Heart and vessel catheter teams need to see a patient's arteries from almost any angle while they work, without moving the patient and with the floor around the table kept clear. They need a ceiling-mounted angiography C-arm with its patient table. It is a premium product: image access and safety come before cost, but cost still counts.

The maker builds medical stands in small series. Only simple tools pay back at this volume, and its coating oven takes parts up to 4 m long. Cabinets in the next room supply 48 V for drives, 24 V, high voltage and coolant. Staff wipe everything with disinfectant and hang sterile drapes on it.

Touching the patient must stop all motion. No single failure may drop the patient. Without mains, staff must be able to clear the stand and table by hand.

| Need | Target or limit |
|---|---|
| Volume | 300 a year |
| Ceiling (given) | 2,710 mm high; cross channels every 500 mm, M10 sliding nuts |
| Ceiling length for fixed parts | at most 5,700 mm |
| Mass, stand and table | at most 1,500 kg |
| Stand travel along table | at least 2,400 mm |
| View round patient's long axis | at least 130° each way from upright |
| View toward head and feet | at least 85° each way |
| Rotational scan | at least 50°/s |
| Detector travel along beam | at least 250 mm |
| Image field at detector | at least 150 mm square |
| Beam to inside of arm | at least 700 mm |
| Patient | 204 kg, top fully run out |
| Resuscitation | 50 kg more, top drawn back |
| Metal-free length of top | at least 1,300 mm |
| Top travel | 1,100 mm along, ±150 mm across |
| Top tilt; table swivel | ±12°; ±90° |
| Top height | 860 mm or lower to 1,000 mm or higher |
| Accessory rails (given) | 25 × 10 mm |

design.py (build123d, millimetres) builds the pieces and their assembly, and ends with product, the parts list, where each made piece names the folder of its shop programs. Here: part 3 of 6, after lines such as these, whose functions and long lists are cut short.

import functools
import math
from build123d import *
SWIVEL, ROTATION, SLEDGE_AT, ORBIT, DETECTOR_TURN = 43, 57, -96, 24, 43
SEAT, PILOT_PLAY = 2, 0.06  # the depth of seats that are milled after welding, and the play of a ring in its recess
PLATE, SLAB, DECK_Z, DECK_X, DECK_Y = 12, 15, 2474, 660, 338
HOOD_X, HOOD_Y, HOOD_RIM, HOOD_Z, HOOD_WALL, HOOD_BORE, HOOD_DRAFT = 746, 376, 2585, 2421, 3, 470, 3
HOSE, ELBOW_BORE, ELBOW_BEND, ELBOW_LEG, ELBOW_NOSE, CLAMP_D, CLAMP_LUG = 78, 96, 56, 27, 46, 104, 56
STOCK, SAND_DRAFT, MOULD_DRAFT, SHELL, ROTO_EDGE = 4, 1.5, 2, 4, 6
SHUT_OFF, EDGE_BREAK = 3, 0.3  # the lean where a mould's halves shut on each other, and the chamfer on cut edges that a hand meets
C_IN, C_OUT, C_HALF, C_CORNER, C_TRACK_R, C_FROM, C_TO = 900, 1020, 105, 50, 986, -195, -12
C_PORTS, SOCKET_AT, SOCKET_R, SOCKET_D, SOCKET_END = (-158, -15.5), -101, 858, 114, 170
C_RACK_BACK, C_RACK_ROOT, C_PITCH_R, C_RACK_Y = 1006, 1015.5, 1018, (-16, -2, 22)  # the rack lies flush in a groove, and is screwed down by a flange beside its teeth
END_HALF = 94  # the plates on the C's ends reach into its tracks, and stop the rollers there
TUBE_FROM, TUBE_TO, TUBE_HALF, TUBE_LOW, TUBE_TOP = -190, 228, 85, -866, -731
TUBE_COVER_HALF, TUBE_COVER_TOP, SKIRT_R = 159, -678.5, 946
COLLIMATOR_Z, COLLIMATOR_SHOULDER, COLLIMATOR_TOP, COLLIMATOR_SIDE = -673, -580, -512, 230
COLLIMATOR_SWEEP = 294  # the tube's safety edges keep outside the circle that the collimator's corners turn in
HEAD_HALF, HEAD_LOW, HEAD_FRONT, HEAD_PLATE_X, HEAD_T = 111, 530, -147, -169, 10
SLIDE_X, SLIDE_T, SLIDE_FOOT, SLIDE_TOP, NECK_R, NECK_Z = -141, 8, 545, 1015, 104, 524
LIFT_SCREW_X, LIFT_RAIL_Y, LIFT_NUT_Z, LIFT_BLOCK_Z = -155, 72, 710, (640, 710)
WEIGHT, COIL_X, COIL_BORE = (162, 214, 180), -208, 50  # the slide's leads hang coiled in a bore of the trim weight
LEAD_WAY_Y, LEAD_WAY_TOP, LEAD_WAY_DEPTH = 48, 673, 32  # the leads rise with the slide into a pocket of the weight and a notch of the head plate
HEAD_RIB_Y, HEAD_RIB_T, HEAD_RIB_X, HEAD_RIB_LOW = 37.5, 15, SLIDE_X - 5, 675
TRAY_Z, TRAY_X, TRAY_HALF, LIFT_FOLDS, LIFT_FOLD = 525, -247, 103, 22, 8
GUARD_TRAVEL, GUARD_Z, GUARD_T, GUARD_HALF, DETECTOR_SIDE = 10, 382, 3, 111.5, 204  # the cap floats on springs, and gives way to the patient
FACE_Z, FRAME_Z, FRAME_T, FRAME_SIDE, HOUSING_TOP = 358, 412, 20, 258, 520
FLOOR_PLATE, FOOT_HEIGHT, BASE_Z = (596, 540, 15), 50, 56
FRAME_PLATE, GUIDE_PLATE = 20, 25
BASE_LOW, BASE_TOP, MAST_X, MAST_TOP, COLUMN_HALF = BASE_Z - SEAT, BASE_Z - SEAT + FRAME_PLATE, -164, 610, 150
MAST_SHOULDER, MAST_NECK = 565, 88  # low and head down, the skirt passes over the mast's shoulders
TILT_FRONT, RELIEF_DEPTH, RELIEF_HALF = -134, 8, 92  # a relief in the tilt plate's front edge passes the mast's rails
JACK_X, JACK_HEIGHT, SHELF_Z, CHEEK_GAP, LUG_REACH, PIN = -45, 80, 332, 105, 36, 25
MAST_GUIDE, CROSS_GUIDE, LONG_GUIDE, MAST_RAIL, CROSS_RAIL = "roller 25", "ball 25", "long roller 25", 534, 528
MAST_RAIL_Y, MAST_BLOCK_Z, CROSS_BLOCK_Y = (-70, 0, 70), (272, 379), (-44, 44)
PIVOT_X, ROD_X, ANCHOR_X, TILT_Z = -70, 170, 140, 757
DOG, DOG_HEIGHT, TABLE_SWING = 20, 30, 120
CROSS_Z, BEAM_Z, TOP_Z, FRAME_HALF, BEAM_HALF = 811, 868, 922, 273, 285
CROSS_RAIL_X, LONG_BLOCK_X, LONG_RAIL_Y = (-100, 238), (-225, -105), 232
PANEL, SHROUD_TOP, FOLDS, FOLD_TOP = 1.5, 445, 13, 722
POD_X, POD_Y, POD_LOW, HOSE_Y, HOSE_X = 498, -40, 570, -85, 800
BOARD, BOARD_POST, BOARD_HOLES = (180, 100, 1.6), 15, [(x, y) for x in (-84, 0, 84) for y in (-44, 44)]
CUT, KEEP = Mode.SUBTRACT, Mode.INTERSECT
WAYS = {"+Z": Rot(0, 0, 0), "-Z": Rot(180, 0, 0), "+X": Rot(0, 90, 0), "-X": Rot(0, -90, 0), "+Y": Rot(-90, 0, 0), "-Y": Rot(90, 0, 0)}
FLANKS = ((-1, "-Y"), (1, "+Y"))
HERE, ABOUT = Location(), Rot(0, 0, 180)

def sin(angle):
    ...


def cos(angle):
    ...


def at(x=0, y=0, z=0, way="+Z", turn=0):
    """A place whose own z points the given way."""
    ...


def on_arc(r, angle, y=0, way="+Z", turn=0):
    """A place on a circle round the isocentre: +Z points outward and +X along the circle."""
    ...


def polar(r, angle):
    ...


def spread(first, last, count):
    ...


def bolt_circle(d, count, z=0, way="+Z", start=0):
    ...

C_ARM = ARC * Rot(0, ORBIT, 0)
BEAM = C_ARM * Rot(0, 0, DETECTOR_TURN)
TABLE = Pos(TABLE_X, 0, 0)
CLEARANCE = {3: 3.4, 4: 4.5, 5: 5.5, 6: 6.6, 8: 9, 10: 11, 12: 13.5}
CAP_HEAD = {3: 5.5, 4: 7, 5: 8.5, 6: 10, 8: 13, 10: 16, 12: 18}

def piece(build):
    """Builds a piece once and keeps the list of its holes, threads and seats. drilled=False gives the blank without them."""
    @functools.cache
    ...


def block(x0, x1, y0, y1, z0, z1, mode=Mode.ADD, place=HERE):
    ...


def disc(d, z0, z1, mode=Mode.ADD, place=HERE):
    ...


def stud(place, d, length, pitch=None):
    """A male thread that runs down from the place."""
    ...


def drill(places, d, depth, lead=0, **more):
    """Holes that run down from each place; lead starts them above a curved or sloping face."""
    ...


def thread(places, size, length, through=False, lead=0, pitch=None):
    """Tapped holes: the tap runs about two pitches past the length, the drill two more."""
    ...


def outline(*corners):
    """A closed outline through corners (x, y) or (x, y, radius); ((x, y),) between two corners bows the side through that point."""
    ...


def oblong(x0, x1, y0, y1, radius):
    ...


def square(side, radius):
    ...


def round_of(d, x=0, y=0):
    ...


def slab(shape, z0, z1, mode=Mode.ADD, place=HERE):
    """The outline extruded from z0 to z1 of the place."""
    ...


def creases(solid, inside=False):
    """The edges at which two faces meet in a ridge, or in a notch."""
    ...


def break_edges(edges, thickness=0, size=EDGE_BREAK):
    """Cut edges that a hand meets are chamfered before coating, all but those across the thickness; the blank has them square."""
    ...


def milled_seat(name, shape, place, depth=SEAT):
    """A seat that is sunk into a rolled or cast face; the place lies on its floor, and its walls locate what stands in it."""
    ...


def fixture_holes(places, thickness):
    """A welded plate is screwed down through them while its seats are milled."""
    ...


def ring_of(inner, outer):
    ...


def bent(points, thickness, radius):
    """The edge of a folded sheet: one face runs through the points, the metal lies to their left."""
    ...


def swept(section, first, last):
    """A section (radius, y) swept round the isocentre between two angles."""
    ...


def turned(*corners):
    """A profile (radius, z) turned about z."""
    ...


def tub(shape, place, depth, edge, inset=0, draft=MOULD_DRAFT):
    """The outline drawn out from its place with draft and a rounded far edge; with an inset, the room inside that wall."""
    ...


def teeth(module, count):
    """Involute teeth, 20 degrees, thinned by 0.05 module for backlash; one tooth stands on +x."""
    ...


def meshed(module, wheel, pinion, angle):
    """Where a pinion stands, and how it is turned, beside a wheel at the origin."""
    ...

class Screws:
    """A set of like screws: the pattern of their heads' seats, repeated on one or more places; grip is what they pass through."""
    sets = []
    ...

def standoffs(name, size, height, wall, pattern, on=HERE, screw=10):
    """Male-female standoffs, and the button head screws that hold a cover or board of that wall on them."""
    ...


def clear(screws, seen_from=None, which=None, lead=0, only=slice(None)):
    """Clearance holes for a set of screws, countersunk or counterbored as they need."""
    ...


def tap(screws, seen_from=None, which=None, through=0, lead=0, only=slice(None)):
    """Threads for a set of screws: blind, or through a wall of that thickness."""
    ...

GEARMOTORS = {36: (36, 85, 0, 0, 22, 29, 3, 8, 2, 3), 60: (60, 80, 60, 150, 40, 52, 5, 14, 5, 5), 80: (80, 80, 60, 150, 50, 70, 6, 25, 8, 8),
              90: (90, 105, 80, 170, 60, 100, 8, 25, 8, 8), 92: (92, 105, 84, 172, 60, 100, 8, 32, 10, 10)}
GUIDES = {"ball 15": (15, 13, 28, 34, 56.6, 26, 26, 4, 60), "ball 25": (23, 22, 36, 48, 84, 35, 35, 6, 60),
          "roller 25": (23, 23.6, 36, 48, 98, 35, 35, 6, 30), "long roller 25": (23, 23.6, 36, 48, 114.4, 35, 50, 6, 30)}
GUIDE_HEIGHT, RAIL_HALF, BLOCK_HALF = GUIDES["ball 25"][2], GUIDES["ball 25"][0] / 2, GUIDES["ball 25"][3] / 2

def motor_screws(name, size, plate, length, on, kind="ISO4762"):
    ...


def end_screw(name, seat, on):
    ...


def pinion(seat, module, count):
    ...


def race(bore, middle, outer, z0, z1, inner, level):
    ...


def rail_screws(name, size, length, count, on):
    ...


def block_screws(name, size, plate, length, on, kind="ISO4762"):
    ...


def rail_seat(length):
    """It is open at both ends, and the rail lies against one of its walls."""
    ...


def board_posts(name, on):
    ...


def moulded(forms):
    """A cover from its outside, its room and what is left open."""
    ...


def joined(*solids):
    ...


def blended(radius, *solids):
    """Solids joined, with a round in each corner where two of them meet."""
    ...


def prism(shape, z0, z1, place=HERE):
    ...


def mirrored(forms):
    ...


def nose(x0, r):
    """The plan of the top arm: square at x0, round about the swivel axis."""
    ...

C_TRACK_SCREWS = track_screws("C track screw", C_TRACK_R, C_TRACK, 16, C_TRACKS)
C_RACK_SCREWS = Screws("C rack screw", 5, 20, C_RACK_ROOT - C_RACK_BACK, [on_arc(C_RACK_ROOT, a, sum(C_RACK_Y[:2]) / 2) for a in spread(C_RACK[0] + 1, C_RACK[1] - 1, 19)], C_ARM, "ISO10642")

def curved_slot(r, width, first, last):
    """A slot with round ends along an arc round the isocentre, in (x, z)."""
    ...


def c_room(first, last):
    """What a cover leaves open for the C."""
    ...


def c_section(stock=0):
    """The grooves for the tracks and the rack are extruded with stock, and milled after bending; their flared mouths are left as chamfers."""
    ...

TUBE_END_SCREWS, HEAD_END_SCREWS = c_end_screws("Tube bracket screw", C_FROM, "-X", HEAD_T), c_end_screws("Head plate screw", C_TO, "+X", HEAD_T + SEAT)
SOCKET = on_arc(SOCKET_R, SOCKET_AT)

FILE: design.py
@piece
def make_c_arm():
    with BuildPart() as part:
        add(swept(c_section(), C_FROM, C_TO))
        drill([on_arc(C_IN, a, 0, "-Z") for a in (SOCKET_AT, C_PORTS[0])], 60, 10, 1)
        drill([on_arc(C_IN, C_PORTS[1], 0, "-Z")], 30, 10, 1)
        tap(TUBE_END_SCREWS)
        tap(HEAD_END_SCREWS)
        tap(C_TRACK_SCREWS, C_ARM)
        tap(C_RACK_SCREWS, through=C_RACK_BACK - C_OUT + 24, lead=0.1)
    return part.part


def socket_body(wall):
    with BuildPart() as part:
        disc(SOCKET_D - 2 * wall, -70, SOCKET_END - wall, place=at(way="+Y"))
        fillet(part.edges().filter_by(GeomType.CIRCLE), ROTO_EDGE - wall)
        saddle = outline((C_IN - wall, -100), (C_OUT, -100), (C_OUT, C_HALF + wall), (C_IN - wall, C_HALF + wall, 6 + wall))  # it lies on the C
        add(SOCKET.inverse() * swept(saddle, SOCKET_AT - 6, SOCKET_AT + 6), mode=CUT)
        split(bisect_by=Plane(Pos(0, -52, C_IN - SOCKET_R) * Rot(-58, 0, 0) * Pos(0, 0, wall)))
    return part.part


@piece
def make_hose_socket():
    with BuildPart() as part:
        add(socket_body(0))
        add(socket_body(SHELL), mode=CUT)
        drill([at(0, SOCKET_END, 0, "+Y")], ELBOW_BORE, SHELL + 1)
        drill([at(0, 4, C_IN - SOCKET_R)], 56, SHELL + 2, 1)
    return part.part


# ================================================================ X-ray tube and collimator
RING_T, TURN_PLATE, COLLIMATOR_GEARS, DETECTOR_GEARS = 15, 8, (1.5, 130, 20), (1.5, 84, 20)
TUBE_RING = at(z=TUBE_TOP + TURN_PLATE)  # each turning ring stands on its plate, with z toward what it turns
DETECTOR_RING = at(z=SLIDE_FOOT, way="-Z")
RINGS = [C_ARM * TUBE_RING, C_ARM * DETECTOR_RING]
TURNED_RINGS = [BEAM * TUBE_RING, BEAM * DETECTOR_RING]
COLLIMATOR_SHAFT = TURNED_RINGS[0] * meshed(*COLLIMATOR_GEARS, 90 - DETECTOR_TURN) * Pos(0, 0, -TURN_PLATE)
DETECTOR_SHAFT = TURNED_RINGS[1] * meshed(*DETECTOR_GEARS, DETECTOR_TURN) * Pos(0, 0, -TURN_PLATE)
COLLIMATOR_DRIVE = RINGS[0] * Pos(meshed(*COLLIMATOR_GEARS, 90).position) * Pos(0, 0, -TURN_PLATE)
DETECTOR_DRIVE = RINGS[1] * Pos(meshed(*DETECTOR_GEARS, 0).position) * Pos(0, 0, -TURN_PLATE)
TUBE_BOARD = C_ARM * at(TUBE_TO + HEAD_T + BOARD_POST, 0, -790, "+X", 90)
TUBE_SCREWS = Screws("Tube screw", 8, 25, HEAD_T, [at(TUBE_TO + HEAD_T, y, z, "+X") for y in (-70, 70) for z in (-756, -790, -824)], C_ARM)
PORT_SCREWS = Screws("Collimator plate screw", 6, 20, TURN_PLATE, [at(x, y, TUBE_TOP + TURN_PLATE) for x in (-160, 160) for y in (-45, 45)], C_ARM)
PORT_D, PORT_DEPTH, CONE_FLANGE, CONE_LAP, FOCUS_Z, BEAM_SLOPE = 44, 12, (80, 4), 5, -785, 0.15  # the cone passes the beam that covers the detector at its nearest
CONE_SCREWS = Screws("Port cone screw", 4, 12, CONE_FLANGE[1], bolt_circle(64, 4, TUBE_TOP + CONE_FLANGE[1], start=45), C_ARM, "ISO10642")
TUBE_POSTS, TUBE_BOARD_SCREWS = board_posts("C board", TUBE_BOARD)
COVER_POSTS, TUBE_COVER_SCREWS = standoffs("Tube cover", 5, TUBE_COVER_HALF - SHELL - TUBE_HALF, SHELL, [at(x, s * TUBE_HALF, -800, way) for s, way in FLANKS for x in (-160, 190)], C_ARM)


def ring_screws(name, k):
    return (Screws(name + " ring screw", 5, 16, TURN_PLATE, bolt_circle(105, 6, -TURN_PLATE, "-Z", 30), RINGS[k], "ISO10642"),
            Screws(name + " hub screw", 5, 16, 9, bolt_circle(66, 6, RING_T - 9, "-Z"), TURNED_RINGS[k], sunk=8))


COLLIMATOR_RING_SCREWS, COLLIMATOR_HUB_SCREWS = ring_screws("Collimator", 0)
DETECTOR_RING_SCREWS, DETECTOR_HUB_SCREWS = ring_screws("Detector", 1)
COLLIMATOR_MOTOR_SCREWS = motor_screws("Collimator motor screw", 36, TURN_PLATE, 14, COLLIMATOR_DRIVE)
DETECTOR_MOTOR_SCREWS = motor_screws("Detector motor screw", 36, TURN_PLATE, 14, DETECTOR_DRIVE)
COLLIMATOR_END_SCREW = end_screw("Collimator pinion screw", "small", COLLIMATOR_SHAFT)
DETECTOR_END_SCREW = end_screw("Detector pinion screw", "small", DETECTOR_SHAFT)
COLLIMATOR_SEAT = COLLIMATOR_Z - TUBE_TOP - TURN_PLATE
COLLIMATOR_WAY = at(0, -68, 21, "-Z")
COLLIMATOR_SCREWS = Screws("Collimator screw", 5, 35, COLLIMATOR_SEAT - 21, bolt_circle(138, 4, 21, "-Z", 45), TURNED_RINGS[0])
CAP_WALL = 3
COLLIMATOR_COVER_SCREWS = Screws("Collimator cover screw", 4, 10, CAP_WALL, [at(x, y, COLLIMATOR_SHOULDER) for x in (-78, 78) for y in (-78, 78)], BEAM, "ISO7380")


@piece
def make_tube_bracket():
    with BuildPart() as part:
        slab(bent([(TUBE_TO, TUBE_TOP - 5), (TUBE_TO, TUBE_TO * cos(C_FROM) / sin(C_FROM)), polar(C_OUT - 9, C_FROM)], HEAD_T, 15), -END_HALF, END_HALF, place=at(way="-Y"))
        clear(TUBE_END_SCREWS)
        clear(TUBE_SCREWS)
        tap(TUBE_POSTS, C_ARM, through=HEAD_T)
    return part.part


@piece
def make_x_ray_tube():
    with BuildPart() as part:
        slab(oblong(-TUBE_HALF, TUBE_HALF, TUBE_LOW, TUBE_TOP, 26), TUBE_FROM, TUBE_TO, place=Plane.YZ.location)
        for y in (-40, 40):
            disc(50, 0, 30, place=at(TUBE_FROM, y, -780, "-X"))  # high-voltage sockets
            disc(16, 0, 25, place=at(TUBE_FROM, y, -835, "-X"))  # coolant
        disc(20, 0, 20, place=at(TUBE_FROM, 0, -822, "-X"))  # stator and thermal switch
        disc(PORT_D, TUBE_TOP - PORT_DEPTH, TUBE_TOP, CUT)  # beam port
        tap(CONE_SCREWS)
        tap(TUBE_SCREWS)
        tap(PORT_SCREWS)
        tap(COVER_POSTS)
    return part.part


@piece
def make_port_cone():
    """Lead lines the beam's way from inside the tube's port, through the turning stage, into the collimator's lead case."""
    with BuildPart() as part:
        low, top, r, flange = TUBE_TOP - PORT_DEPTH + 0.5, COLLIMATOR_Z + CONE_LAP, PORT_D / 2 - 0.05, TUBE_TOP + CONE_FLANGE[1]
        add(turned((BEAM_SLOPE * (low - FOCUS_Z), low), (r, low), (r, TUBE_TOP), (CONE_FLANGE[0] / 2, TUBE_TOP), (CONE_FLANGE[0] / 2, flange), (r, flange), (r, top), (BEAM_SLOPE * (top - FOCUS_Z), top)))
        clear(CONE_SCREWS)
    return part.part

@piece
def make_collimator_plate():
    with BuildPart() as part:
        slab(outline((-175, -62, 12), (175, -62, 12), (175, 62, 12), (60, 72, 20), (26, 136, 12), (-26, 136, 12), (-60, 72, 20), (-175, 62, 12)), TUBE_TOP, TUBE_TOP + TURN_PLATE)
        disc(84, TUBE_TOP, TUBE_TOP + TURN_PLATE, CUT)
        drill([C_ARM.inverse() * COLLIMATOR_DRIVE * Pos(0, 0, TURN_PLATE)], GEARMOTORS[36][4], TURN_PLATE + 1, ream=True)
        clear(PORT_SCREWS)
        clear(COLLIMATOR_RING_SCREWS, C_ARM)
        clear(COLLIMATOR_MOTOR_SCREWS, C_ARM)
    return part.part


@piece
def make_turning_outer_ring():
    with BuildPart() as part:
        add(race(0, 82, 120, 0, RING_T - 0.5, False, RING_T / 2))
        tap(DETECTOR_RING_SCREWS, through=RING_T - 0.5)
    return part.part


@piece
def make_turning_inner_ring():
    with BuildPart() as part:
        add(race(55, 82, 0, 0.5, RING_T, True, RING_T / 2))
        clear(DETECTOR_HUB_SCREWS)
    return part.part


def hub_profile(gears, *rest):
    """Spigot, hub and rim of a wheel on a turning ring: (radius, height over the ring's plate)."""
    tip = gears[0] * (gears[1] + 2) / 2
    return [(23, RING_T - 3), (27, RING_T - 3), (27.48, RING_T - 2.5), (27.48, RING_T), (39, RING_T), (39, 21), (tip, 21), (tip, 31), *rest]


COLLIMATOR_WHEEL = hub_profile(COLLIMATOR_GEARS, (77, 31), (77, COLLIMATOR_SEAT), (23, COLLIMATOR_SEAT))
SPOOL_END = SLIDE_FOOT - FRAME_Z - FRAME_T
DETECTOR_SPOOL = hub_profile(DETECTOR_GEARS, (39, 31), (39, SPOOL_END - 10), (80, SPOOL_END - 10), (80, SPOOL_END), (23, SPOOL_END))


def toothed(profile, gears):
    with BuildSketch() as gaps:
        Circle(gears[0] * (gears[1] + 6) / 2)
        add(teeth(*gears[:2]), mode=CUT)
    with BuildPart() as part:
        add(turned(*profile))
        slab(gaps.sketch, 20, 32, CUT)
    return part.part


@piece
def make_collimator_wheel():
    with BuildPart() as part:
        add(toothed(COLLIMATOR_WHEEL, COLLIMATOR_GEARS))
        tap(COLLIMATOR_HUB_SCREWS)
        clear(COLLIMATOR_SCREWS)
        drill([COLLIMATOR_WAY], 10, COLLIMATOR_SEAT - 20)
    return part.part


@piece
def make_turning_pinion():
    return pinion("small", *DETECTOR_GEARS[::2])


@piece
def make_collimator():
    with BuildPart() as part:
        slab(square(190, 30), COLLIMATOR_Z, COLLIMATOR_SHOULDER - CAP_WALL)
        disc(130, COLLIMATOR_Z, COLLIMATOR_TOP - CAP_WALL - 1)  # dose chamber
        disc(PORT_D + 2, COLLIMATOR_Z, COLLIMATOR_Z + CONE_LAP + 1, CUT)  # it turns round the port cone
        tap(COLLIMATOR_SCREWS, BEAM)
        tap(COLLIMATOR_COVER_SCREWS)
    return part.part


COLLIMATOR_RIM, COLLIMATOR_DRAFT, COLLIMATOR_BAND = COLLIMATOR_Z - 4, 3, (20, 0.8)  # a band stands proud along the cover's rim
COLLIMATOR_KEY = Pos(0, -COLLIMATOR_SIDE / 2, COLLIMATOR_RIM) * Rot(-COLLIMATOR_DRAFT, 0, 0) * at(-48, 0, 42, "-Y")  # it switches the field light


@functools.cache
def collimator_cover_forms():
    rim, (height, proud) = COLLIMATOR_RIM, COLLIMATOR_BAND

    def body(wall):
        nose_cone = turned((0, rim + 50), (98 - 1.2 * wall, rim + 50), (98 - 1.2 * wall, COLLIMATOR_SHOULDER - 4), (84 - 0.6 * wall, COLLIMATOR_SHOULDER + 30 - wall, 6),
                           (75 - wall, COLLIMATOR_SHOULDER + 30 - wall, CAP_WALL / 2 + wall), (73.5 - wall, COLLIMATOR_TOP - wall, 6 - wall), (0, COLLIMATOR_TOP - wall))
        return blended(CAP_WALL / 2 + wall, tub(square(COLLIMATOR_SIDE, 50), at(z=rim), COLLIMATOR_SHOULDER - rim, 12, wall, COLLIMATOR_DRAFT), nose_cone)
    hem = tub(square(COLLIMATOR_SIDE + 2 * proud, 50 + proud), at(z=rim), height, 0, draft=COLLIMATOR_DRAFT)
    return joined(body(0), hem), body(CAP_WALL), [prism(round_of(110), COLLIMATOR_TOP - 6, COLLIMATOR_TOP + 5)]


@piece
def make_collimator_cover():
    with BuildPart() as part:
        moulded(collimator_cover_forms())
        clear(COLLIMATOR_COVER_SCREWS)
        drill([COLLIMATOR_KEY], 4, CAP_WALL + 1)
    return part.part


@piece
def make_collimator_bumper():
    """A flat safety edge on the nose, round the beam."""
    with BuildPart() as part:
        slab(ring_of(112, 134), COLLIMATOR_TOP, COLLIMATOR_TOP + 4)
        fillet(part.edges().group_by(Axis.Z)[-1], 2)
    return part.part


SEAM = at(0, -0.3, 0, "-Y")  # the parting of the near half shells


def tube_body(wall):
    side = outline((*polar(SKIRT_R, -141.5), 42), (-372, TUBE_COVER_TOP - 14, 200), (-280, TUBE_COVER_TOP, 200), (165, TUBE_COVER_TOP, 200), (412, -748, 50), (*polar(SKIRT_R - 4, -199), 60), (polar(SKIRT_R, -175),))
    return tub(side, SEAM, TUBE_COVER_HALF - 0.3, 32, wall, SHUT_OFF)


def end_cap(first, last, wall):
    """The part of a half shell that closes the end of the C."""
    back = C_OUT + 1
    return tub(outline((*polar(850, first), 14), (*polar(back, first), 14), (polar(back, (first + last) / 2),), (*polar(back, last), 14), (*polar(850, last), 14)), SEAM, C_HALF - 0.3, 8, wall, SHUT_OFF)


@functools.cache
def tube_cover_forms():
    def body(wall):
        return joined(tube_body(wall), end_cap(C_FROM - 3, C_FROM + 3, wall))
    return body(0), body(SHELL), [c_room(C_FROM - 0.05, -125), prism(round_of(194), TUBE_COVER_TOP - 12, TUBE_COVER_TOP + 5)]


def half_shell(forms, screws, k):
    with BuildPart() as part:
        moulded(mirrored(forms) if k else forms)
        clear(screws, only=slice(2 * k, 2 * k + 2))
    return part.part


@piece
def make_near_tube_cover():
    return half_shell(tube_cover_forms(), TUBE_COVER_SCREWS, 0)


@piece
def make_far_tube_cover():
    return half_shell(tube_cover_forms(), TUBE_COVER_SCREWS, 1)


@piece
def make_near_tube_bumper():
    """A rubber safety edge that follows the front rim of the tube covers."""
    with BuildPart() as part:
        add(tube_body(-5))
        slab(outline((120, -660), (130, -706), (345, -800), (440, -820), (440, -756), (380, -752), (180, -660)), 0, 200, KEEP, at(way="-Y"))
        add(tube_body(0), mode=CUT)
        disc(COLLIMATOR_SWEEP, TUBE_TOP, COLLIMATOR_SHOULDER, CUT)
        add(part.solids().sort_by(SortBy.VOLUME)[-1], mode=Mode.REPLACE)
    return part.part


@piece
def make_far_tube_bumper():
    with BuildPart() as part:
        add(make_near_tube_bumper().mirror(Plane.XZ))
    return part.part


# ================================================================ detector head, lift and detector
LIFT_RAIL, LIFT_RAIL_MID, HEAD_BACK = 440, 775, HEAD_PLATE_X - HEAD_T
LIFT_RAILS = [C_ARM * at(SLIDE_X, s * LIFT_RAIL_Y, LIFT_RAIL_MID, "-X", 90) for s in (-1, 1)]
LIFT_BLOCKS = [C_ARM * at(SLIDE_X, s * LIFT_RAIL_Y, z, "-X", 90) for s in (-1, 1) for z in LIFT_BLOCK_Z]
LIFT_DRIVE = at(LIFT_SCREW_X, 0, 615)
SCREW_COLLAR, CROSS_PIN = 12, 4
LIFT_SCREW, LIFT_SLEEVE = (16, 375, 10, 17, SCREW_COLLAR, 5), (20, 10, 20, SCREW_COLLAR)
LIFT_PIN = C_ARM * LIFT_DRIVE * at(-LIFT_SLEEVE[0] / 2, 0, SCREW_COLLAR / 2, "+X")
LIFT_CATCH = Screws("Lift catch screw", LIFT_SCREW[-1], 8, 0, [LIFT_DRIVE * at(z=LIFT_SCREW[1])], C_ARM, "end screw")
WEIGHT_X, WEIGHT_Z = HEAD_BACK - WEIGHT[0] / 2, 710
LIFT_RAIL_SCREWS = rail_screws("Lift rail screw", "ball 15", 14, 7, LIFT_RAILS)
LIFT_BLOCK_SCREWS = block_screws("Lift block screw", "ball 15", HEAD_T, 16, LIFT_BLOCKS, "ISO10642")
LIFT_NUT_SCREWS = Screws("Lift nut screw", 5, 16, HEAD_T, [at(HEAD_BACK, y, LIFT_NUT_Z, "-X") for y in (-19, 19)], C_ARM, "ISO10642")
LIFT_DRIVE_SCREWS = Screws("Lift drive screw", 5, 14, 6, [at(SLIDE_X - 6, y, z, "-X") for y in (-34, 34) for z in (585, 608)], C_ARM)
WEIGHT_SCREWS = Screws("Trim weight screw", 10, 170, WEIGHT[0], [at(HEAD_BACK - WEIGHT[0], s * LIFT_RAIL_Y, z, "-X") for s in (-1, 1) for z in LIFT_BLOCK_Z], C_ARM, hole=12)
HEAD_RIBS = [C_ARM * Pos(0, s * HEAD_RIB_Y, 0) for s in (-1, 1)]
TRAY_SCREWS = Screws("Lift tray screw", 4, 8, PANEL, [at(SLIDE_X - PANEL, y, 567.5, "-X") for y in (-30, 30)], C_ARM, "ISO7380")
HEAD_COVER_SCREWS = Screws("Head cover screw", 5, 12, SHELL, [at(x, s * HEAD_HALF, z, way) for s, way in FLANKS for x, z in ((-205, 640), (-300, 785))], C_ARM, "ISO7380", hole=6.5)
SLIDE_HALF = HEAD_HALF - SHELL - 0.5
SLIDE_COVER_SCREWS = Screws("Slide cover screw", 4, 12, SHELL + 0.4, [at(SLIDE_X + SLIDE_T / 2, s * (HEAD_HALF - 0.1), z, way) for s, way in FLANKS for z in (620, 920)], C_ARM, "ISO7380")
SPOOL_SCREWS = Screws("Spool screw", 6, 20, 10, bolt_circle(142, 6, FRAME_Z + FRAME_T + 10), BEAM)
DETECTOR_SCREWS = Screws("Detector screw", 6, 30, FRAME_T, [at(x, y, FRAME_Z + FRAME_T) for x, y in ((-95, 0), (95, 0), (0, -95), (0, 95))], BEAM)
HOUSING_POSTS, HOUSING_SCREWS = standoffs("Detector housing", 5, HOUSING_TOP - CAP_WALL - FRAME_Z - FRAME_T, CAP_WALL, [at(x, y, FRAME_Z + FRAME_T) for x in (-84, 84) for y in (-84, 84)], BEAM)
GRID_T, HOUSING_RIM = 4, FRAME_Z + FRAME_T + 0.8
QUARTERS = [Rot(0, 0, turn) for turn in (0, 90, 180, 270)]
GRID_Z = FACE_Z + CAP_WALL + GUARD_TRAVEL + 3  # the guard meets its stops before the cap meets the grid
MAGNET, KEEPER, GRID_SEAT = (10, 4.5, 4, 6), (10, 1.5), 1.5  # cap and grid hang on pot magnets, and come off by hand
GUARD_PIN, GUARD_SPRING, GUARD_SWITCH = (6, FRAME_Z - GUARD_Z, 10, 4.5, 5, 9.5), (8.5, 7.3, FRAME_Z - GUARD_Z - GUARD_T), (8, FRAME_Z + FRAME_T - GUARD_Z - GUARD_T - GUARD_TRAVEL - 1, 6)
GUARD_PINS = [quarter * at(GUARD_HALF, 0, FRAME_Z, "-Z") for quarter in QUARTERS]
GUARD_SWITCHES = [quarter * at(GUARD_HALF, 40, FRAME_Z + FRAME_T) for quarter in QUARTERS]  # the guard ring pushes their plungers in, which forces the contacts open after 3 mm
PLUNGER_D, PLUNGER_LENGTH = 4, 20
PLUNGERS = [switch * at(z=GUARD_Z + GUARD_T - FRAME_Z - FRAME_T) for switch in GUARD_SWITCHES]
GUARD_STOPS = Screws("Guard stop", 4, 6.4, GUARD_SPRING[2] - GUARD_TRAVEL, [quarter * at(GUARD_HALF, -40, FRAME_Z, "-Z") for quarter in QUARTERS], BEAM, "standoff")
GUARD_POSTS = Screws("Detector cap standoff", 4, 6.4, GUARD_Z - FACE_Z - CAP_WALL - MAGNET[1] - KEEPER[1], [at(x, y, GUARD_Z, "-Z") for x in (-108.5, 108.5) for y in (-70, 70)], BEAM, "standoff")
CAP_MAGNETS = [post * Pos(0, 0, GUARD_POSTS.grip) for post in GUARD_POSTS.pattern]
GRID_MAGNETS = [at(x, y, GRID_Z + GRID_T - GRID_SEAT + MAGNET[1], "-Z") for x in (-94, 94) for y in (-94, 94)]  # they stand out into seats of the grid's frame, and centre it
DETECTOR_NODE, NODE_WAY = BEAM * at(45, 100, FRAME_Z + FRAME_T), at(17, 42, FRAME_Z + FRAME_T + 10)
VENT_Z, VENT_HALF, VENT_RISE, VENT_W = HOUSING_RIM + 54, 55, 8, 4


def head_back(x):
    """Where the C's end face meets an upright at x."""
    return x, x * cos(C_TO) / sin(C_TO)


@piece
def make_head_plate():
    with BuildPart() as part:
        t, top = HEAD_T + SEAT, head_back(HEAD_BACK)[1]
        block(HEAD_BACK, HEAD_BACK + t, -END_HALF, END_HALF, 606, top)
        slab(oblong(-LEAD_WAY_Y, LEAD_WAY_Y, 580, LEAD_WAY_TOP, 6), HEAD_BACK - 1, HEAD_BACK + t + 1, CUT, Plane.YZ.location)  # the lift drive and the leads rise into this notch
        face = Pos(HEAD_PLATE_X, 0, 0) * Plane.YZ.location
        milled_seat("seat of the nut", oblong(-27, 27, LIFT_NUT_Z - 50, LIFT_NUT_Z + 32, 10), face)
        for s in (-1, 1):
            milled_seat("seat of the guide blocks", oblong(s * (LIFT_RAIL_Y - GUIDES["ball 15"][3] / 2), s * (END_HALF + 12), 590, 792, 10), face)
        clear(LIFT_BLOCK_SCREWS, C_ARM)
        clear(LIFT_NUT_SCREWS)
        tap(WEIGHT_SCREWS, through=HEAD_T)
        fixture_holes([at(HEAD_BACK + t, y, z, "+X") for y, z in ((-75, 815), (75, 815), (0, 770))], t)
    return part.part


@piece
def make_head_flange():
    """It is screwed to the C's end; the vee between it and the head plate takes the weld."""
    with BuildPart() as part:
        block(0, HEAD_T + SEAT, -END_HALF, END_HALF, HEAD_BACK / sin(C_TO), C_OUT - 9, place=Rot(0, C_TO, 0))
        clear(HEAD_END_SCREWS)
    return part.part


@piece
def make_head_rib():
    """Two of them stiffen the head plate between the nut and the rails."""
    with BuildPart() as part:
        t = HEAD_T + SEAT
        top = Vector(polar(C_OUT - 14, C_TO)) + Vector(cos(C_TO), -sin(C_TO)) * t
        knee = (HEAD_BACK + t, head_back(HEAD_BACK)[1] - t * math.tan(math.radians(C_TO / 2)))
        side = outline((HEAD_BACK + t, HEAD_RIB_LOW), (HEAD_RIB_X, HEAD_RIB_LOW, 5), (HEAD_RIB_X, 920, 40), (top.X + 15, top.Y + 3, 3), (top.X, top.Y), knee)
        slab(side, -HEAD_RIB_T / 2, HEAD_RIB_T / 2, place=at(way="-Y"))
    return part.part


@piece
def make_trim_weight():
    with BuildPart() as part:
        with Locations((WEIGHT_X, 0, WEIGHT_Z)):
            Box(*WEIGHT)
        drill([at(COIL_X, 0, WEIGHT_Z + WEIGHT[2] / 2)], COIL_BORE, WEIGHT[2] + 0.5)
        milled_seat("way for the leads", oblong(0, LEAD_WAY_Y, WEIGHT_Z - WEIGHT[2] / 2 - 12, LEAD_WAY_TOP, 10), at(HEAD_BACK - LEAD_WAY_DEPTH, 0, 0, "+X", 90), LEAD_WAY_DEPTH)
        clear(WEIGHT_SCREWS)
        tap(HEAD_COVER_SCREWS)
    return part.part


@functools.cache
def head_cover_forms():
    side = outline((-100, HEAD_LOW, 24), (-100, math.sqrt(SKIRT_R ** 2 - 100 ** 2), 24), (polar(SKIRT_R, -22),), (*polar(SKIRT_R, -35), 24), (-415, 622, 300), (-255, HEAD_LOW, 90))

    def body(wall):
        return joined(tub(side, SEAM, HEAD_HALF - 0.3, 12, wall, SHUT_OFF), end_cap(C_TO - 3, C_TO + 6.5, wall))
    front = outline((HEAD_FRONT + 1, -5), (0, -5), (0, 120), (HEAD_FRONT - 1, 120))
    below = outline((TRAY_X - 7, -5), (0, -5), (0, TRAY_HALF + 2), (TRAY_X - 3, TRAY_HALF + 2, 6))  # for the lift's bellows
    above = outline((-168, -5), (0, -5), (0, 84), (-164, 84, 6))  # for its rails
    return body(0), body(SHELL), [c_room(-50, C_TO + 0.05), prism(front, -1100, -480, at(way="-Z")), prism(below, -HEAD_LOW - 30, -480, at(way="-Z")),
                                  prism(above, -1100, -900, at(way="-Z"))]


@piece
def make_near_head_cover():
    return half_shell(head_cover_forms(), HEAD_COVER_SCREWS, 0)


@piece
def make_far_head_cover():
    return half_shell(head_cover_forms(), HEAD_COVER_SCREWS, 1)


@piece
def make_slide_plate():
    with BuildPart() as part:
        slab(bent([(SLIDE_X, LIFT_RAIL_MID + LIFT_RAIL / 2), (SLIDE_X, SLIDE_FOOT), (NECK_R, SLIDE_FOOT)], SLIDE_T, 10), -SLIDE_HALF, SLIDE_HALF, place=at(way="-Y"))
        foot = NECK_R - 8
        with BuildSketch(Plane.XY.offset(SLIDE_FOOT - 1)):
            Rectangle(400, 400)
            add(nose(-250, foot), mode=CUT)
        extrude(amount=45, mode=CUT)
        slab(oblong(-25, 25, 572, 622, 4), SLIDE_X - 1, SLIDE_X + SLIDE_T + 1, CUT, Plane.YZ.location)  # the lift motor looks through
        slab(oblong(43, 61, 574, 610, 5), SLIDE_X - 1, SLIDE_X + SLIDE_T + 1, CUT, Plane.YZ.location)  # cable way
        disc(84, SLIDE_FOOT - 1, SLIDE_FOOT + SLIDE_T + 1, CUT)
        drill([C_ARM.inverse() * DETECTOR_DRIVE * Pos(0, 0, TURN_PLATE)], GEARMOTORS[36][4], SLIDE_T + 1, ream=True)
        clear(DETECTOR_RING_SCREWS, C_ARM)
        clear(DETECTOR_MOTOR_SCREWS, C_ARM)
        tap(LIFT_RAIL_SCREWS, C_ARM, through=SLIDE_T)
        tap(LIFT_DRIVE_SCREWS, through=SLIDE_T)
        tap(TRAY_SCREWS, through=SLIDE_T)
        tap(SLIDE_COVER_SCREWS)
    return part.part


@piece
def make_lift_tray():
    """It shuts the lift from below, and draws its bellows out."""
    with BuildPart() as part:
        slab(bent([(TRAY_X, TRAY_Z), (SLIDE_X - PANEL, TRAY_Z), (SLIDE_X - PANEL, 572)][::-1], PANEL, PANEL), -TRAY_HALF, TRAY_HALF, place=at(way="-Y"))
        for s in (-1, 1):
            block(SLIDE_X - 3 * PANEL, SLIDE_X + 1, s * 40, s * (TRAY_HALF + 1), TRAY_Z - 5, 580, CUT)
        clear(TRAY_SCREWS)
    return part.part


@piece
def make_lift_bellows():
    """It closes the back and both sides of the lift between the trim weight and the tray."""
    def body(wall):
        levels = [(z, LIFT_FOLD * (k % 2) + wall) for k, z in enumerate(spread(TRAY_Z, WEIGHT_Z - WEIGHT[2] / 2, 2 * LIFT_FOLDS + 1))]
        with BuildPart() as part:
            loft([Pos(0, 0, z) * outline((TRAY_X + inset, inset - TRAY_HALF), (0, inset - TRAY_HALF), (0, TRAY_HALF - inset), (TRAY_X + inset, TRAY_HALF - inset)) for z, inset in levels], ruled=True)
        return part.part
    with BuildPart() as part:
        add(body(0))
        add(body(0.8), mode=CUT)
        split(bisect_by=Plane.YZ.offset(HEAD_FRONT), keep=Keep.BOTTOM)
    return part.part


@piece
def make_lift_drive():
    """Angle gearbox with the screw's thrust bearing, a foot flange, and the servo on its side."""
    with BuildPart() as part:
        block(LIFT_SCREW_X - 21, LIFT_SCREW_X + 21, -21, 21, 573, 615)
        block(SLIDE_X - 6, SLIDE_X, -41, 41, 577, 615)
        slab(square(40, 5), 0, 110, place=at(LIFT_SCREW_X + 21, 0, 594, "+X"))
        disc(20.1, -20, 0, CUT, LIFT_DRIVE)
        disc(26.1, -20.05, -9.95, CUT, LIFT_DRIVE)
        clear(LIFT_DRIVE_SCREWS)
    return part.part


@piece
def make_drive_sleeve(d, bore, length, collar):
    """The hollow output of a screw drive; a flat in its bore turns the screw, which is pinned in its collar."""
    with BuildPart() as part:
        disc(d, -length, collar)
        disc(d + 6, -length, -length / 2)
        slab(flatted(bore), -length + 3, collar, CUT)
        disc(CROSS_PIN, -d, d, CUT, at(z=collar / 2, way="+X"))
    return part.part


def flatted(d):
    with BuildSketch() as sketch:
        Circle(d / 2)
        split(bisect_by=Plane.YZ.offset(0.4 * d), keep=Keep.BOTTOM)
    return sketch.sketch


@piece
def make_ball_screw(d, length, end, grip, collar, catch):
    """Its tip is tapped for a catch, which keeps the nut from running off."""
    with BuildPart() as part:
        disc(d, collar, length)
        chamfer(part.edges().group_by(Axis.Z)[-1], 1)
        slab(flatted(end), -grip, collar)
        disc(CROSS_PIN, -d, d, CUT, at(z=collar / 2, way="+X"))
        thread([at(z=length)], catch, 1.6 * catch)
    return part.part


@piece
def make_lift_nut():
    with BuildPart() as part:
        block(HEAD_PLATE_X, SLIDE_X - 1, -26, 26, LIFT_NUT_Z - 20, LIFT_NUT_Z + 20)
        disc(22, LIFT_NUT_Z + 20, LIFT_NUT_Z + 35, place=Pos(LIFT_SCREW_X, 0))  # the safety nut runs clear, and takes the load if the balls are lost
        disc(16.1, 0, 200, CUT, LIFT_DRIVE)
        tap(LIFT_NUT_SCREWS)
    return part.part


# front and corner radius every 50 from a height of 500: a round neck that flows into a flat face
SLIDE_COVER = [(104, 96), (104, 96), (105, 96), (100, 92), (48, 69), (-8, 42), (-44, 24), (-67, 17), (-84, 14), (-97, 12), (-108, 11), (-119, 11)]


@functools.cache
def slide_cover_forms():
    rim, fronts = HEAD_FRONT + 2.5, [front for front, _ in SLIDE_COVER]

    def body(wall):
        def flank(x):
            return x, HEAD_HALF - wall - (x - SLIDE_X) * sin(SHUT_OFF) / cos(SHUT_OFF)
        sections = []
        for k, (front, radius) in enumerate(SLIDE_COVER):
            level = wall * math.hypot(1, (fronts[max(k - 1, 0)] - fronts[min(k + 1, len(fronts) - 1)]) / 100)  # the sloping wall, measured level
            side = [flank(rim - 30), (*flank(front - level), radius - level)]
            sections.append(Pos(0, 0, 500 + 50 * k) * outline(*side, *[(u, -v, *r) for u, v, *r in side[::-1]]))
        with BuildPart() as part:
            loft(sections)
            split(bisect_by=Plane(Pos(rim, 0, SLIDE_TOP + 3 - wall) * Rot(0, MOULD_DRAFT, 0)), keep=Keep.BOTTOM)
            fillet(part.faces().sort_by(Axis.Z)[-1].edges().sort_by(Axis.X)[1:], 1.5 * SHELL - wall)
            split(bisect_by=Plane(Pos(rim, 0, NECK_Z - 20) * Rot(0, -SHUT_OFF, 0)))
            split(bisect_by=Plane.YZ.offset(rim))
        return part.part
    return body(0), body(SHELL), [prism(outline((rim - 5, 440), (130, 440), (130, NECK_Z - 0.5), (rim - 5, NECK_Z + 2)), -130, 130, at(way="-Y"))]


@piece
def make_slide_cover():
    with BuildPart() as part:
        moulded(slide_cover_forms())
        clear(SLIDE_COVER_SCREWS, lead=0.5)
    return part.part


@piece
def make_detector_spool():
    with BuildPart() as part:
        add(toothed(DETECTOR_SPOOL, DETECTOR_GEARS))
        tap(DETECTOR_HUB_SCREWS)
        clear(SPOOL_SCREWS, TURNED_RINGS[1])
        drill([DETECTOR_RING.inverse() * NODE_WAY * Pos(0, 0, -10) * WAYS["-Z"]], 8, 11)
    return part.part


@piece
def make_detector_frame():
    with BuildPart() as part:
        slab(square(FRAME_SIDE, 30), FRAME_Z, FRAME_Z + FRAME_T)
        disc(100, FRAME_Z, FRAME_Z + FRAME_T, CUT)
        clear(DETECTOR_SCREWS)
        thread(GUARD_PINS, *GUARD_PIN[4:])
        thread(GUARD_SWITCHES, GUARD_SWITCH[0], FRAME_T, True, pitch=1)
        tap(SPOOL_SCREWS, through=FRAME_T)
        tap(HOUSING_POSTS)
        tap(GUARD_STOPS)
    return part.part


@piece
def make_flat_detector():
    with BuildPart() as part:
        slab(square(DETECTOR_SIDE, 10), GRID_Z + GRID_T, FRAME_Z)
        tap(DETECTOR_SCREWS)
        for magnet in GRID_MAGNETS:
            disc(MAGNET[0] + 0.1, 0, MAGNET[1], CUT, magnet)
        thread(GRID_MAGNETS, *MAGNET[2:])
    return part.part


@piece
def make_scatter_grid():
    with BuildPart() as part:
        slab(square(DETECTOR_SIDE, 10), GRID_Z, GRID_Z + GRID_T)
        for magnet in GRID_MAGNETS:
            disc(MAGNET[0] + 0.2, 0, MAGNET[1] + KEEPER[1], CUT, magnet)
    return part.part


@piece
def make_guard_ring():
    """It carries the cap, and slides on four shoulder screws."""
    with BuildPart() as part:
        slab(square(2 * GUARD_HALF + 16, 21), GUARD_Z, GUARD_Z + GUARD_T)
        slab(square(2 * GUARD_HALF - 16, 10), GUARD_Z, GUARD_Z + GUARD_T, CUT)
        drill([at(pin.position.X, pin.position.Y, GUARD_Z + GUARD_T) for pin in GUARD_PINS], CLEARANCE[GUARD_PIN[0]], GUARD_T + 1)
        tap(GUARD_POSTS, through=GUARD_T)
    return part.part


@piece
def make_guard_switch():
    """Its plunger and the plunger's spring lie in the barrel's bore."""
    size, length, head = GUARD_SWITCH
    with BuildPart() as part:
        with BuildSketch():
            RegularPolygon(0.62 * size, 6)
        extrude(amount=head)
        stud(HERE, size, length, 1)
        disc(PLUNGER_D + 0.1, -length, PLUNGER_LENGTH - length, CUT)
    return part.part


@piece
def make_input_node():
    """A potted module that reads keys and joysticks, and reports them on the field bus; the level switch has the same case."""
    with BuildPart() as part:
        slab(oblong(-20, 20, -12, 12, 3), 0, 12)
    return part.part


@piece
def make_detector_bumper():
    with BuildPart() as part:
        slab(square(FRAME_SIDE + 10, 35), FRAME_Z - GUARD_TRAVEL - 2, FRAME_Z + FRAME_T + 1)
        fillet(part.edges().filter_by(Axis.Z, reverse=True), 3)
        slab(square(FRAME_SIDE, 30), GUARD_Z, FRAME_Z + FRAME_T + 2, CUT)
    return part.part


@functools.cache
def detector_cap_forms():
    def body(wall):
        return tub(square(FRAME_SIDE - 8, 26), at(z=FRAME_Z - GUARD_TRAVEL - 0.5, way="-Z"), FRAME_Z - GUARD_TRAVEL - 0.5 - FACE_Z, 9, wall, 3)
    return body(0), body(CAP_WALL), []


@piece
def make_detector_cap():
    with BuildPart() as part:
        moulded(detector_cap_forms())
    return part.part


@functools.cache
def detector_housing_forms():
    def body(wall):
        return tub(square(FRAME_SIDE - 2, 44), at(z=HOUSING_RIM), HOUSING_TOP - HOUSING_RIM, 18, wall, 7)
    return body(0), body(CAP_WALL), [prism(round_of(198), HOUSING_TOP - CAP_WALL - 2, HOUSING_TOP + 2)]


def vent_line():
    """The curved air slot over each key: (along the side, height)."""
    return Edge.make_three_point_arc((-VENT_HALF, VENT_Z), (0, VENT_Z + VENT_RISE), (VENT_HALF, VENT_Z))


@piece
def make_detector_housing():
    with BuildPart() as part:
        moulded(detector_housing_forms())
        with BuildSketch(mode=Mode.PRIVATE) as vent:
            SlotArc(vent_line(), VENT_W)
        for quarter in QUARTERS:
            slab(vent.sketch, FRAME_SIDE / 2 - 20, FRAME_SIDE / 2, CUT, quarter * at(way="-Y"))
        clear(HOUSING_SCREWS)
        drill([BEAM.inverse() * key for key in DETECTOR_KEYS], 4, CAP_WALL + 1)
    return part.part


@piece
def make_detector_key():
    """A membrane key on the housing's side: it jogs the detector's lift and turn."""
    with BuildPart() as part:
        slab(oblong(-9, 9, -17, 17, 8), 0, 2)
    return part.part


DETECTOR_KEYS = [BEAM * quarter * Pos(0, 1 - FRAME_SIDE / 2, HOUSING_RIM) * Rot(-7, 0, 0) * at(0, 0, 32, "-Y") for quarter in QUARTERS]


# ================================================================ table: foot and column
FLOOR_T, PIVOT_Z, SHELF_T, CHEEK_T = FLOOR_PLATE[2], TILT_Z - LUG_REACH, 20, 20
MAST_FACE, LIFT_X = MAST_X + SEAT, MAST_X + GUIDE_HEIGHT
LIFT_BACK, TILT_TOP = LIFT_X - SEAT + FRAME_PLATE, TILT_Z + FRAME_PLATE
ANCHOR_Z = SHELF_Z + SHELF_T + LUG_REACH
CROSS_DOG = at(150, 0, TILT_TOP)
MAST_RAILS = [TABLE * at(MAST_X, y, MAST_TOP - MAST_RAIL / 2, "+X", 90) for y in MAST_RAIL_Y]
MAST_BLOCKS = [TABLE * at(MAST_X, y, z, "+X", 90) for y in MAST_RAIL_Y for z in MAST_BLOCK_Z]
JACK = at(JACK_X, 0, BASE_TOP + JACK_HEIGHT)
JACK_SCREW, JACK_SLEEVE, JACK_PIN = (32, 434, 20, 47, SCREW_COLLAR, 10), (44, 20, 50, SCREW_COLLAR), 40
JACK_CROSS_PIN = TABLE * JACK * at(-JACK_PIN / 2, 0, SCREW_COLLAR / 2, "+X")
JACK_CATCH = Screws("Jack catch screw", JACK_SCREW[-1], 16, 0, [JACK * at(z=JACK_SCREW[1])], TABLE, "end screw")
COLUMN_SIDES = [TABLE * Pos(0, y, 0) for y in (-COLUMN_HALF, COLUMN_HALF - PLATE)]
SUPPLY_WAY, BRAKE_BORE, BRAKE_D, ARMATURE_T = (10, -14), 60, 170, 17
FOOT_RING, FOOT_SEAT, FOOT_RING_TOP, SCALE_RING = (180, 262, 336), FLOOR_T - SEAT, 50, (322, 336, 3)  # bore, race, outside
FOOT_RING_LOW, FOOT_BOLT_R, SWING_GROOVE, SWING_FLOOR = FLOOR_T + 5, 110, 22, 6.5  # a screw head under the inner ring runs in a groove of the floor plate, whose ends stop the swivel
READ_HEAD, READ_HEAD_SIZE = Rot(0, 0, -20) * at(sum(SCALE_RING[:2]) / 4, 0, BASE_TOP), (16, FRAME_PLATE, 12)
COLUMN_GLAND = at(210, HOSE_Y, 120, "+X")
FOOT_OUTER_SCREWS = Screws("Foot ring screw", 10, 35, 23, bolt_circle(302, 12, FOOT_SEAT + 23, start=15), TABLE, sunk=15)
FOOT_INNER_SCREWS = Screws("Column screw", 12, 40, BASE_TOP - BASE_Z, bolt_circle(2 * FOOT_BOLT_R, 8, BASE_TOP, start=22.5), TABLE)
SWING_SCREW = Screws("Swivel stop screw", 12, 20, 0, [at(FOOT_BOLT_R, 0, FOOT_RING_LOW, "-Z")], TABLE)
ARMATURE_SCREWS = Screws("Armature screw", 10, 30, FLOOR_T - 0.5, bolt_circle(130, 8, 0.5, "-Z"), TABLE, "ISO10642")
BRAKE_SCREWS = Screws("Brake screw", 10, 35, FRAME_PLATE, bolt_circle(130, 8, BASE_TOP), TABLE, "ISO10642")
FOOT_POSTS, FOOT_COVER_SCREWS = standoffs("Foot cover", 5, FOOT_HEIGHT - HOOD_WALL - FLOOR_T, HOOD_WALL, [at(x, y, FLOOR_T) for y in (-212, 212) for x in (-30, 130)], TABLE)
MAST_RAIL_SCREWS = rail_screws("Mast rail screw", MAST_GUIDE, 25, 18, MAST_RAILS)
MAST_BLOCK_SCREWS = block_screws("Mast block screw", MAST_GUIDE, LIFT_BACK - LIFT_X, 25, MAST_BLOCKS)
JACK_SCREWS = Screws("Jack screw", 10, 25, 12, [at(JACK_X + x, y, BASE_TOP + 12) for x in (-25, 25) for y in (-64, 64)], TABLE)
JACK_NUT_SCREWS = Screws("Jack nut screw", 8, 30, SHELF_T, [Pos(JACK_X, 0) * p for p in bolt_circle(68, 4, SHELF_Z + SHELF_T, start=45)], TABLE)
COLUMN_GLAND_SCREWS = Screws("Column gland screw", 5, 12, PANEL, bolt_circle(92, 3, -PANEL, "-Z"), TABLE * COLUMN_GLAND, "ISO7380")
CUFF_SEATS = [Rot(0, 0, s * angle) * at(CLAMP_D / 2, 0, z, "+X") for s in (-1, 1) for angle, z in ((50, 9), (90, 9), (90, 44))]


def panel_posts(name, height, spots):
    return standoffs(name, 5, height, PANEL, [at(x, s * COLUMN_HALF, z, way) for s, way in FLANKS for x, z in spots], TABLE)


REAR_POSTS, REAR_SCREWS = panel_posts("Rear panel", 15, ((-25, 215), (170, 100)))
FRONT_POSTS, FRONT_SCREWS = panel_posts("Front panel", 35, ((-110, 95), (-110, 215)))
SHROUD_POSTS, SHROUD_SCREWS = panel_posts("Shroud", 50, ((-82, 358), (-140, 420), (-48, 358), (170, 420)))


def foot_outline(inset=0):
    x, y = FLOOR_PLATE[0] / 2 - inset, FLOOR_PLATE[1] / 2 - inset
    return outline((-x, -y, 170), (x, -y, 70), (x, y, 70), (-x, y, 170))

@piece
def make_floor_plate():
    with BuildPart() as part:
        slab(foot_outline(), 0, FLOOR_T)
        disc(BRAKE_BORE, 0, FLOOR_T, CUT)  # the table's supply comes up from the floor
        break_edges(creases(part.part))
        milled_seat("bearing seat", ring_of(FOOT_RING[1] - 2, FOOT_RING[2] + PILOT_PLAY), at(z=FOOT_SEAT))
        drill([at(x, y, FLOOR_T) for x in (-110, 215) for y in (-218, 218)], 18, FLOOR_T + 1)  # M16 floor anchors, beside the column
        tap(FOOT_OUTER_SCREWS, through=FOOT_SEAT)
        end = TABLE_SWING - math.degrees((SWING_GROOVE - CAP_HEAD[SWING_SCREW.size]) / 2 / FOOT_BOLT_R)
        milled_seat("groove of the swivel's stop", curved_slot(FOOT_BOLT_R, SWING_GROOVE, 90 - end, 90 + end), at(z=SWING_FLOOR), FLOOR_T - SWING_FLOOR)
        clear(ARMATURE_SCREWS, lead=0.5)
        tap(FOOT_POSTS, through=FLOOR_T)
        fixture_holes([at(x, y, FLOOR_T) for x in (-200, 200) for y in (-90, 90)], FLOOR_T)
    return part.part


FOOT_BORE, FOOT_SLOPE, FOOT_SEAL = 346, 40, 0.2


def foot_cover_body(wall):
    return tub(foot_outline(), at(z=FLOOR_T + FOOT_SEAL), FOOT_HEIGHT - FLOOR_T - FOOT_SEAL, 25, wall, FOOT_SLOPE)


def foot_cover(k):
    """One half; it is drawn out sideways from under the column to reach the anchors."""
    with BuildPart() as part:
        add(foot_cover_body(0))
        add(foot_cover_body(HOOD_WALL), mode=CUT)
        split(bisect_by=Plane(at(0, k - 0.5, 0, FLANKS[k][1])))
        disc(FOOT_BORE, FLOOR_T, FOOT_HEIGHT + 1, CUT)
        clear(FOOT_COVER_SCREWS, only=slice(2 * k, 2 * k + 2))
    return part.part


@piece
def make_near_foot_cover():
    return foot_cover(0)


@piece
def make_far_foot_cover():
    return foot_cover(1)


@piece
def make_foot_outer_ring():
    with BuildPart() as part:
        add(race(*FOOT_RING, FOOT_SEAT, FOOT_RING_TOP, False, 35))
        clear(FOOT_OUTER_SCREWS)
    return part.part


@piece
def make_foot_inner_ring():
    with BuildPart() as part:
        add(race(*FOOT_RING, FOOT_RING_LOW, BASE_Z, True, 35))
        tap(FOOT_INNER_SCREWS)
        tap(SWING_SCREW)
    return part.part


@piece
def make_brake_armature():
    with BuildPart() as part:
        disc(BRAKE_D, FLOOR_T, FLOOR_T + ARMATURE_T)
        disc(BRAKE_BORE, 0, BASE_Z, CUT)
        tap(ARMATURE_SCREWS, through=ARMATURE_T)
    return part.part


@piece
def make_brake_magnet():
    with BuildPart() as part:
        disc(BRAKE_D, FLOOR_T + ARMATURE_T, BASE_LOW)
        disc(BRAKE_BORE, 0, BASE_Z, CUT)
        tap(BRAKE_SCREWS)
    return part.part


@piece
def make_stop_dog():
    with BuildPart() as part:
        block(-DOG / 2, DOG / 2, -DOG / 2, DOG / 2, 0, DOG_HEIGHT)
    return part.part


@piece
def make_column_base():
    with BuildPart() as part:
        slab(oblong(MAST_FACE - GUIDE_PLATE - 6, 198, -COLUMN_HALF - 8, COLUMN_HALF + 8, 12), BASE_LOW, BASE_TOP)
        milled_seat("bearing seat", ring_of(FOOT_RING[0] - PILOT_PLAY, FOOT_RING[1] + 2), at(z=BASE_Z, way="-Z"))
        drill([at(*SUPPLY_WAY, BASE_TOP)], 30, FRAME_PLATE + 1)
        thread([READ_HEAD], READ_HEAD_SIZE[0], FRAME_PLATE, True, pitch=1)
        clear(FOOT_INNER_SCREWS)
        clear(BRAKE_SCREWS)
        tap(JACK_SCREWS, through=FRAME_PLATE)
        fixture_holes([at(x, y, BASE_TOP) for x in (-135, 170) for y in (-120, 120)], FRAME_PLATE)
    return part.part


@piece
def make_mast():
    with BuildPart() as part:
        side = [(COLUMN_HALF + 8, BASE_TOP), (COLUMN_HALF + 8, MAST_SHOULDER), (MAST_NECK, MAST_SHOULDER, 8), (MAST_NECK, MAST_TOP)]
        slab(outline(*side, *[(-y, *rest) for y, *rest in side[::-1]]), MAST_FACE - GUIDE_PLATE, MAST_FACE, place=Plane.YZ.location)
        for rail in MAST_RAILS:
            milled_seat("rail seat", rail_seat(MAST_RAIL), TABLE.inverse() * rail)
        tap(MAST_RAIL_SCREWS, TABLE)
        fixture_holes([at(MAST_FACE, y, z, "+X") for y in (-118, 118) for z in (110, 475)], GUIDE_PLATE)
    return part.part


@piece
def make_column_side():
    with BuildPart() as part:
        face = at(0, PLATE, 0, "-Y")
        slab(outline((MAST_FACE, BASE_TOP), (190, BASE_TOP), (190, SHROUD_TOP - 5, 10), (-60, SHROUD_TOP - 5, 40), (MAST_X + 25, MAST_SHOULDER, 8), (MAST_FACE, MAST_SHOULDER)), 0, PLATE, place=face)
        slab(oblong(10, 140, 135, 380, 40), 0, PLATE, CUT, face)
        for posts in (REAR_POSTS, FRONT_POSTS, SHROUD_POSTS):
            tap(posts, COLUMN_SIDES[0], through=PLATE, only=slice(len(posts.pattern) // 2))
    return part.part


@piece
def make_jack():
    """Worm gearbox with the screw's thrust bearing, a foot flange, and the servo on its side."""
    with BuildPart() as part:
        slab(oblong(JACK_X - 40, JACK_X + 40, -78, 78, 8), BASE_TOP, BASE_TOP + 12)
        slab(oblong(JACK_X - 42, JACK_X + 40, -48, 52, 8), BASE_TOP, BASE_TOP + JACK_HEIGHT)
        slab(square(60, 8), 0, 170, place=at(JACK_X + 38, 30, BASE_TOP + 48, "+X"))
        disc(44.1, -50, 0, CUT, JACK)
        disc(50.1, -50.05, -24.95, CUT, JACK)
        clear(JACK_SCREWS)
    return part.part


@piece
def make_jack_nut():
    with BuildPart() as part:
        disc(84, SHELF_Z - 14, SHELF_Z, place=Pos(JACK_X, 0))
        disc(49.95, SHELF_Z, SHELF_Z + 52, place=Pos(JACK_X, 0))
        disc(46, SHELF_Z + 52, SHELF_Z + 74, place=Pos(JACK_X, 0))  # the safety nut runs clear, and takes the load if the balls are lost
        disc(32.1, 0, 300, CUT, JACK)
        tap(JACK_NUT_SCREWS, through=14)
    return part.part


def wrap(part, x_open, x_shut, posts, radius, z0, z1):
    """A panel folded round three sides of the column."""
    y = (COLUMN_HALF + posts.grip + PANEL) * (1 if x_shut < x_open else -1)
    slab(bent([(x_open, y), (x_shut, y), (x_shut, -y), (x_open, -y)], PANEL, radius), z0, z1)
    break_edges(creases(part.part), PANEL)


@piece
def make_rear_panel():
    with BuildPart() as part:
        wrap(part, -76, 210, REAR_POSTS, 6, BASE_Z + 2, 348)
        drill([COLUMN_GLAND], HOSE - 6, PANEL + 1)
        clear(COLUMN_GLAND_SCREWS, TABLE)
        clear(REAR_SCREWS)
    return part.part


@piece
def make_front_panel():
    with BuildPart() as part:
        wrap(part, -74, -196, FRONT_POSTS, 28, BASE_Z + 2, 275)
        clear(FRONT_SCREWS)
    return part.part


@piece
def make_front_shroud():
    with BuildPart() as part:
        wrap(part, -65.5, -207, SHROUD_POSTS, 32, 245, SHROUD_TOP)
        for k in (0, 4):
            clear(SHROUD_SCREWS, only=slice(k, k + 2))
    return part.part


@piece
def make_rear_shroud():
    with BuildPart() as part:
        wrap(part, -64.5, 320, SHROUD_POSTS, 12, 340, SHROUD_TOP)
        for k in (2, 6):
            clear(SHROUD_SCREWS, only=slice(k, k + 2))
    return part.part


@piece
def make_hose_gland():
    with BuildPart() as part:
        disc(CLAMP_D, 0, 55)
        chamfer(part.edges().group_by(Axis.Z)[-1], 3)
        disc(HOSE + 2, 0, 55, CUT)
        tap(COLUMN_GLAND_SCREWS)
        tap(CUFF_SCREWS, through=(CLAMP_D - HOSE) / 2 - 1)
    return part.part


@piece
def make_bellows():
    def body(wall):
        levels = [(z, 26 * (k % 2) - wall) for k, z in enumerate(spread(SHROUD_TOP + 2, FOLD_TOP, 2 * FOLDS + 1))]
        with BuildPart() as part:
            rings = [Pos(0, 0, z) * oblong(-200 - out, 318 + out, -200 - out, 200 + out, 30 + out) for z, out in levels]
            loft(rings + [Pos(0, 0, TILT_Z) * oblong(TILT_FRONT + wall, 260 - wall, -196 + wall, 196 - wall, 30 - wall)], ruled=True)
        return part.part
    with BuildPart() as part:
        add(body(0))
        slab(oblong(-212, 324, -206, 206, 30), SHROUD_TOP, SHROUD_TOP + 2)  # end frame
        add(body(3), mode=CUT)
        slab(oblong(-197, 315, -197, 197, 27), SHROUD_TOP, SHROUD_TOP + 2, CUT)
    return part.part


# ================================================================ table: lift frame and tilt head
LIFT_CHEEKS = [TABLE * Pos(0, y, 0) for y in (-CHEEK_GAP - CHEEK_T, CHEEK_GAP)]
CHEEK_MID, FORK = CHEEK_GAP + CHEEK_T / 2, CHEEK_T / 2 + 0.5
PIVOTS = [at(PIVOT_X, s * CHEEK_MID, PIVOT_Z, way) for s, way in FLANKS]
ROD_EYE, ANCHOR_EYE = at(ROD_X, 0, PIVOT_Z, "-Y"), at(ANCHOR_X, 0, ANCHOR_Z, "-Y")
HEAD_LUGS = [TABLE * Pos(eye.position) * Pos(0, s * (FORK + SLAB / 2), 0) * Rot(0, 180, 0) for eye in (*PIVOTS, ROD_EYE) for s in (-1, 1)]
SHELF_LUGS = [TABLE * Pos(ANCHOR_X, s * (FORK + SLAB / 2), ANCHOR_Z) for s in (-1, 1)]
PINS = [TABLE * eye for eye in (*PIVOTS, ROD_EYE, ANCHOR_EYE)]
ACTUATOR_LENGTH = math.hypot(ROD_X - ANCHOR_X, PIVOT_Z - ANCHOR_Z)
ACTUATOR = TABLE * Pos(ANCHOR_X, 0, ANCHOR_Z) * Rot(0, math.degrees(math.atan2(ROD_X - ANCHOR_X, PIVOT_Z - ANCHOR_Z)), 0)
PIN_HALF = FORK + SLAB
TILT_PIN_SCREWS = Screws("Tilt pin screw", 8, 16, 0, [at(z=-PIN_HALF - 0.2, way="-Z")], PINS[:3], "end screw")
ANCHOR_PIN_SCREW = Screws("Anchor pin screw", 8, 16, 0, TILT_PIN_SCREWS.pattern, PINS[3], "end screw")
CROSS_RAILS = [TABLE * at(x, 0, CROSS_Z, "-Z") for x in CROSS_RAIL_X]
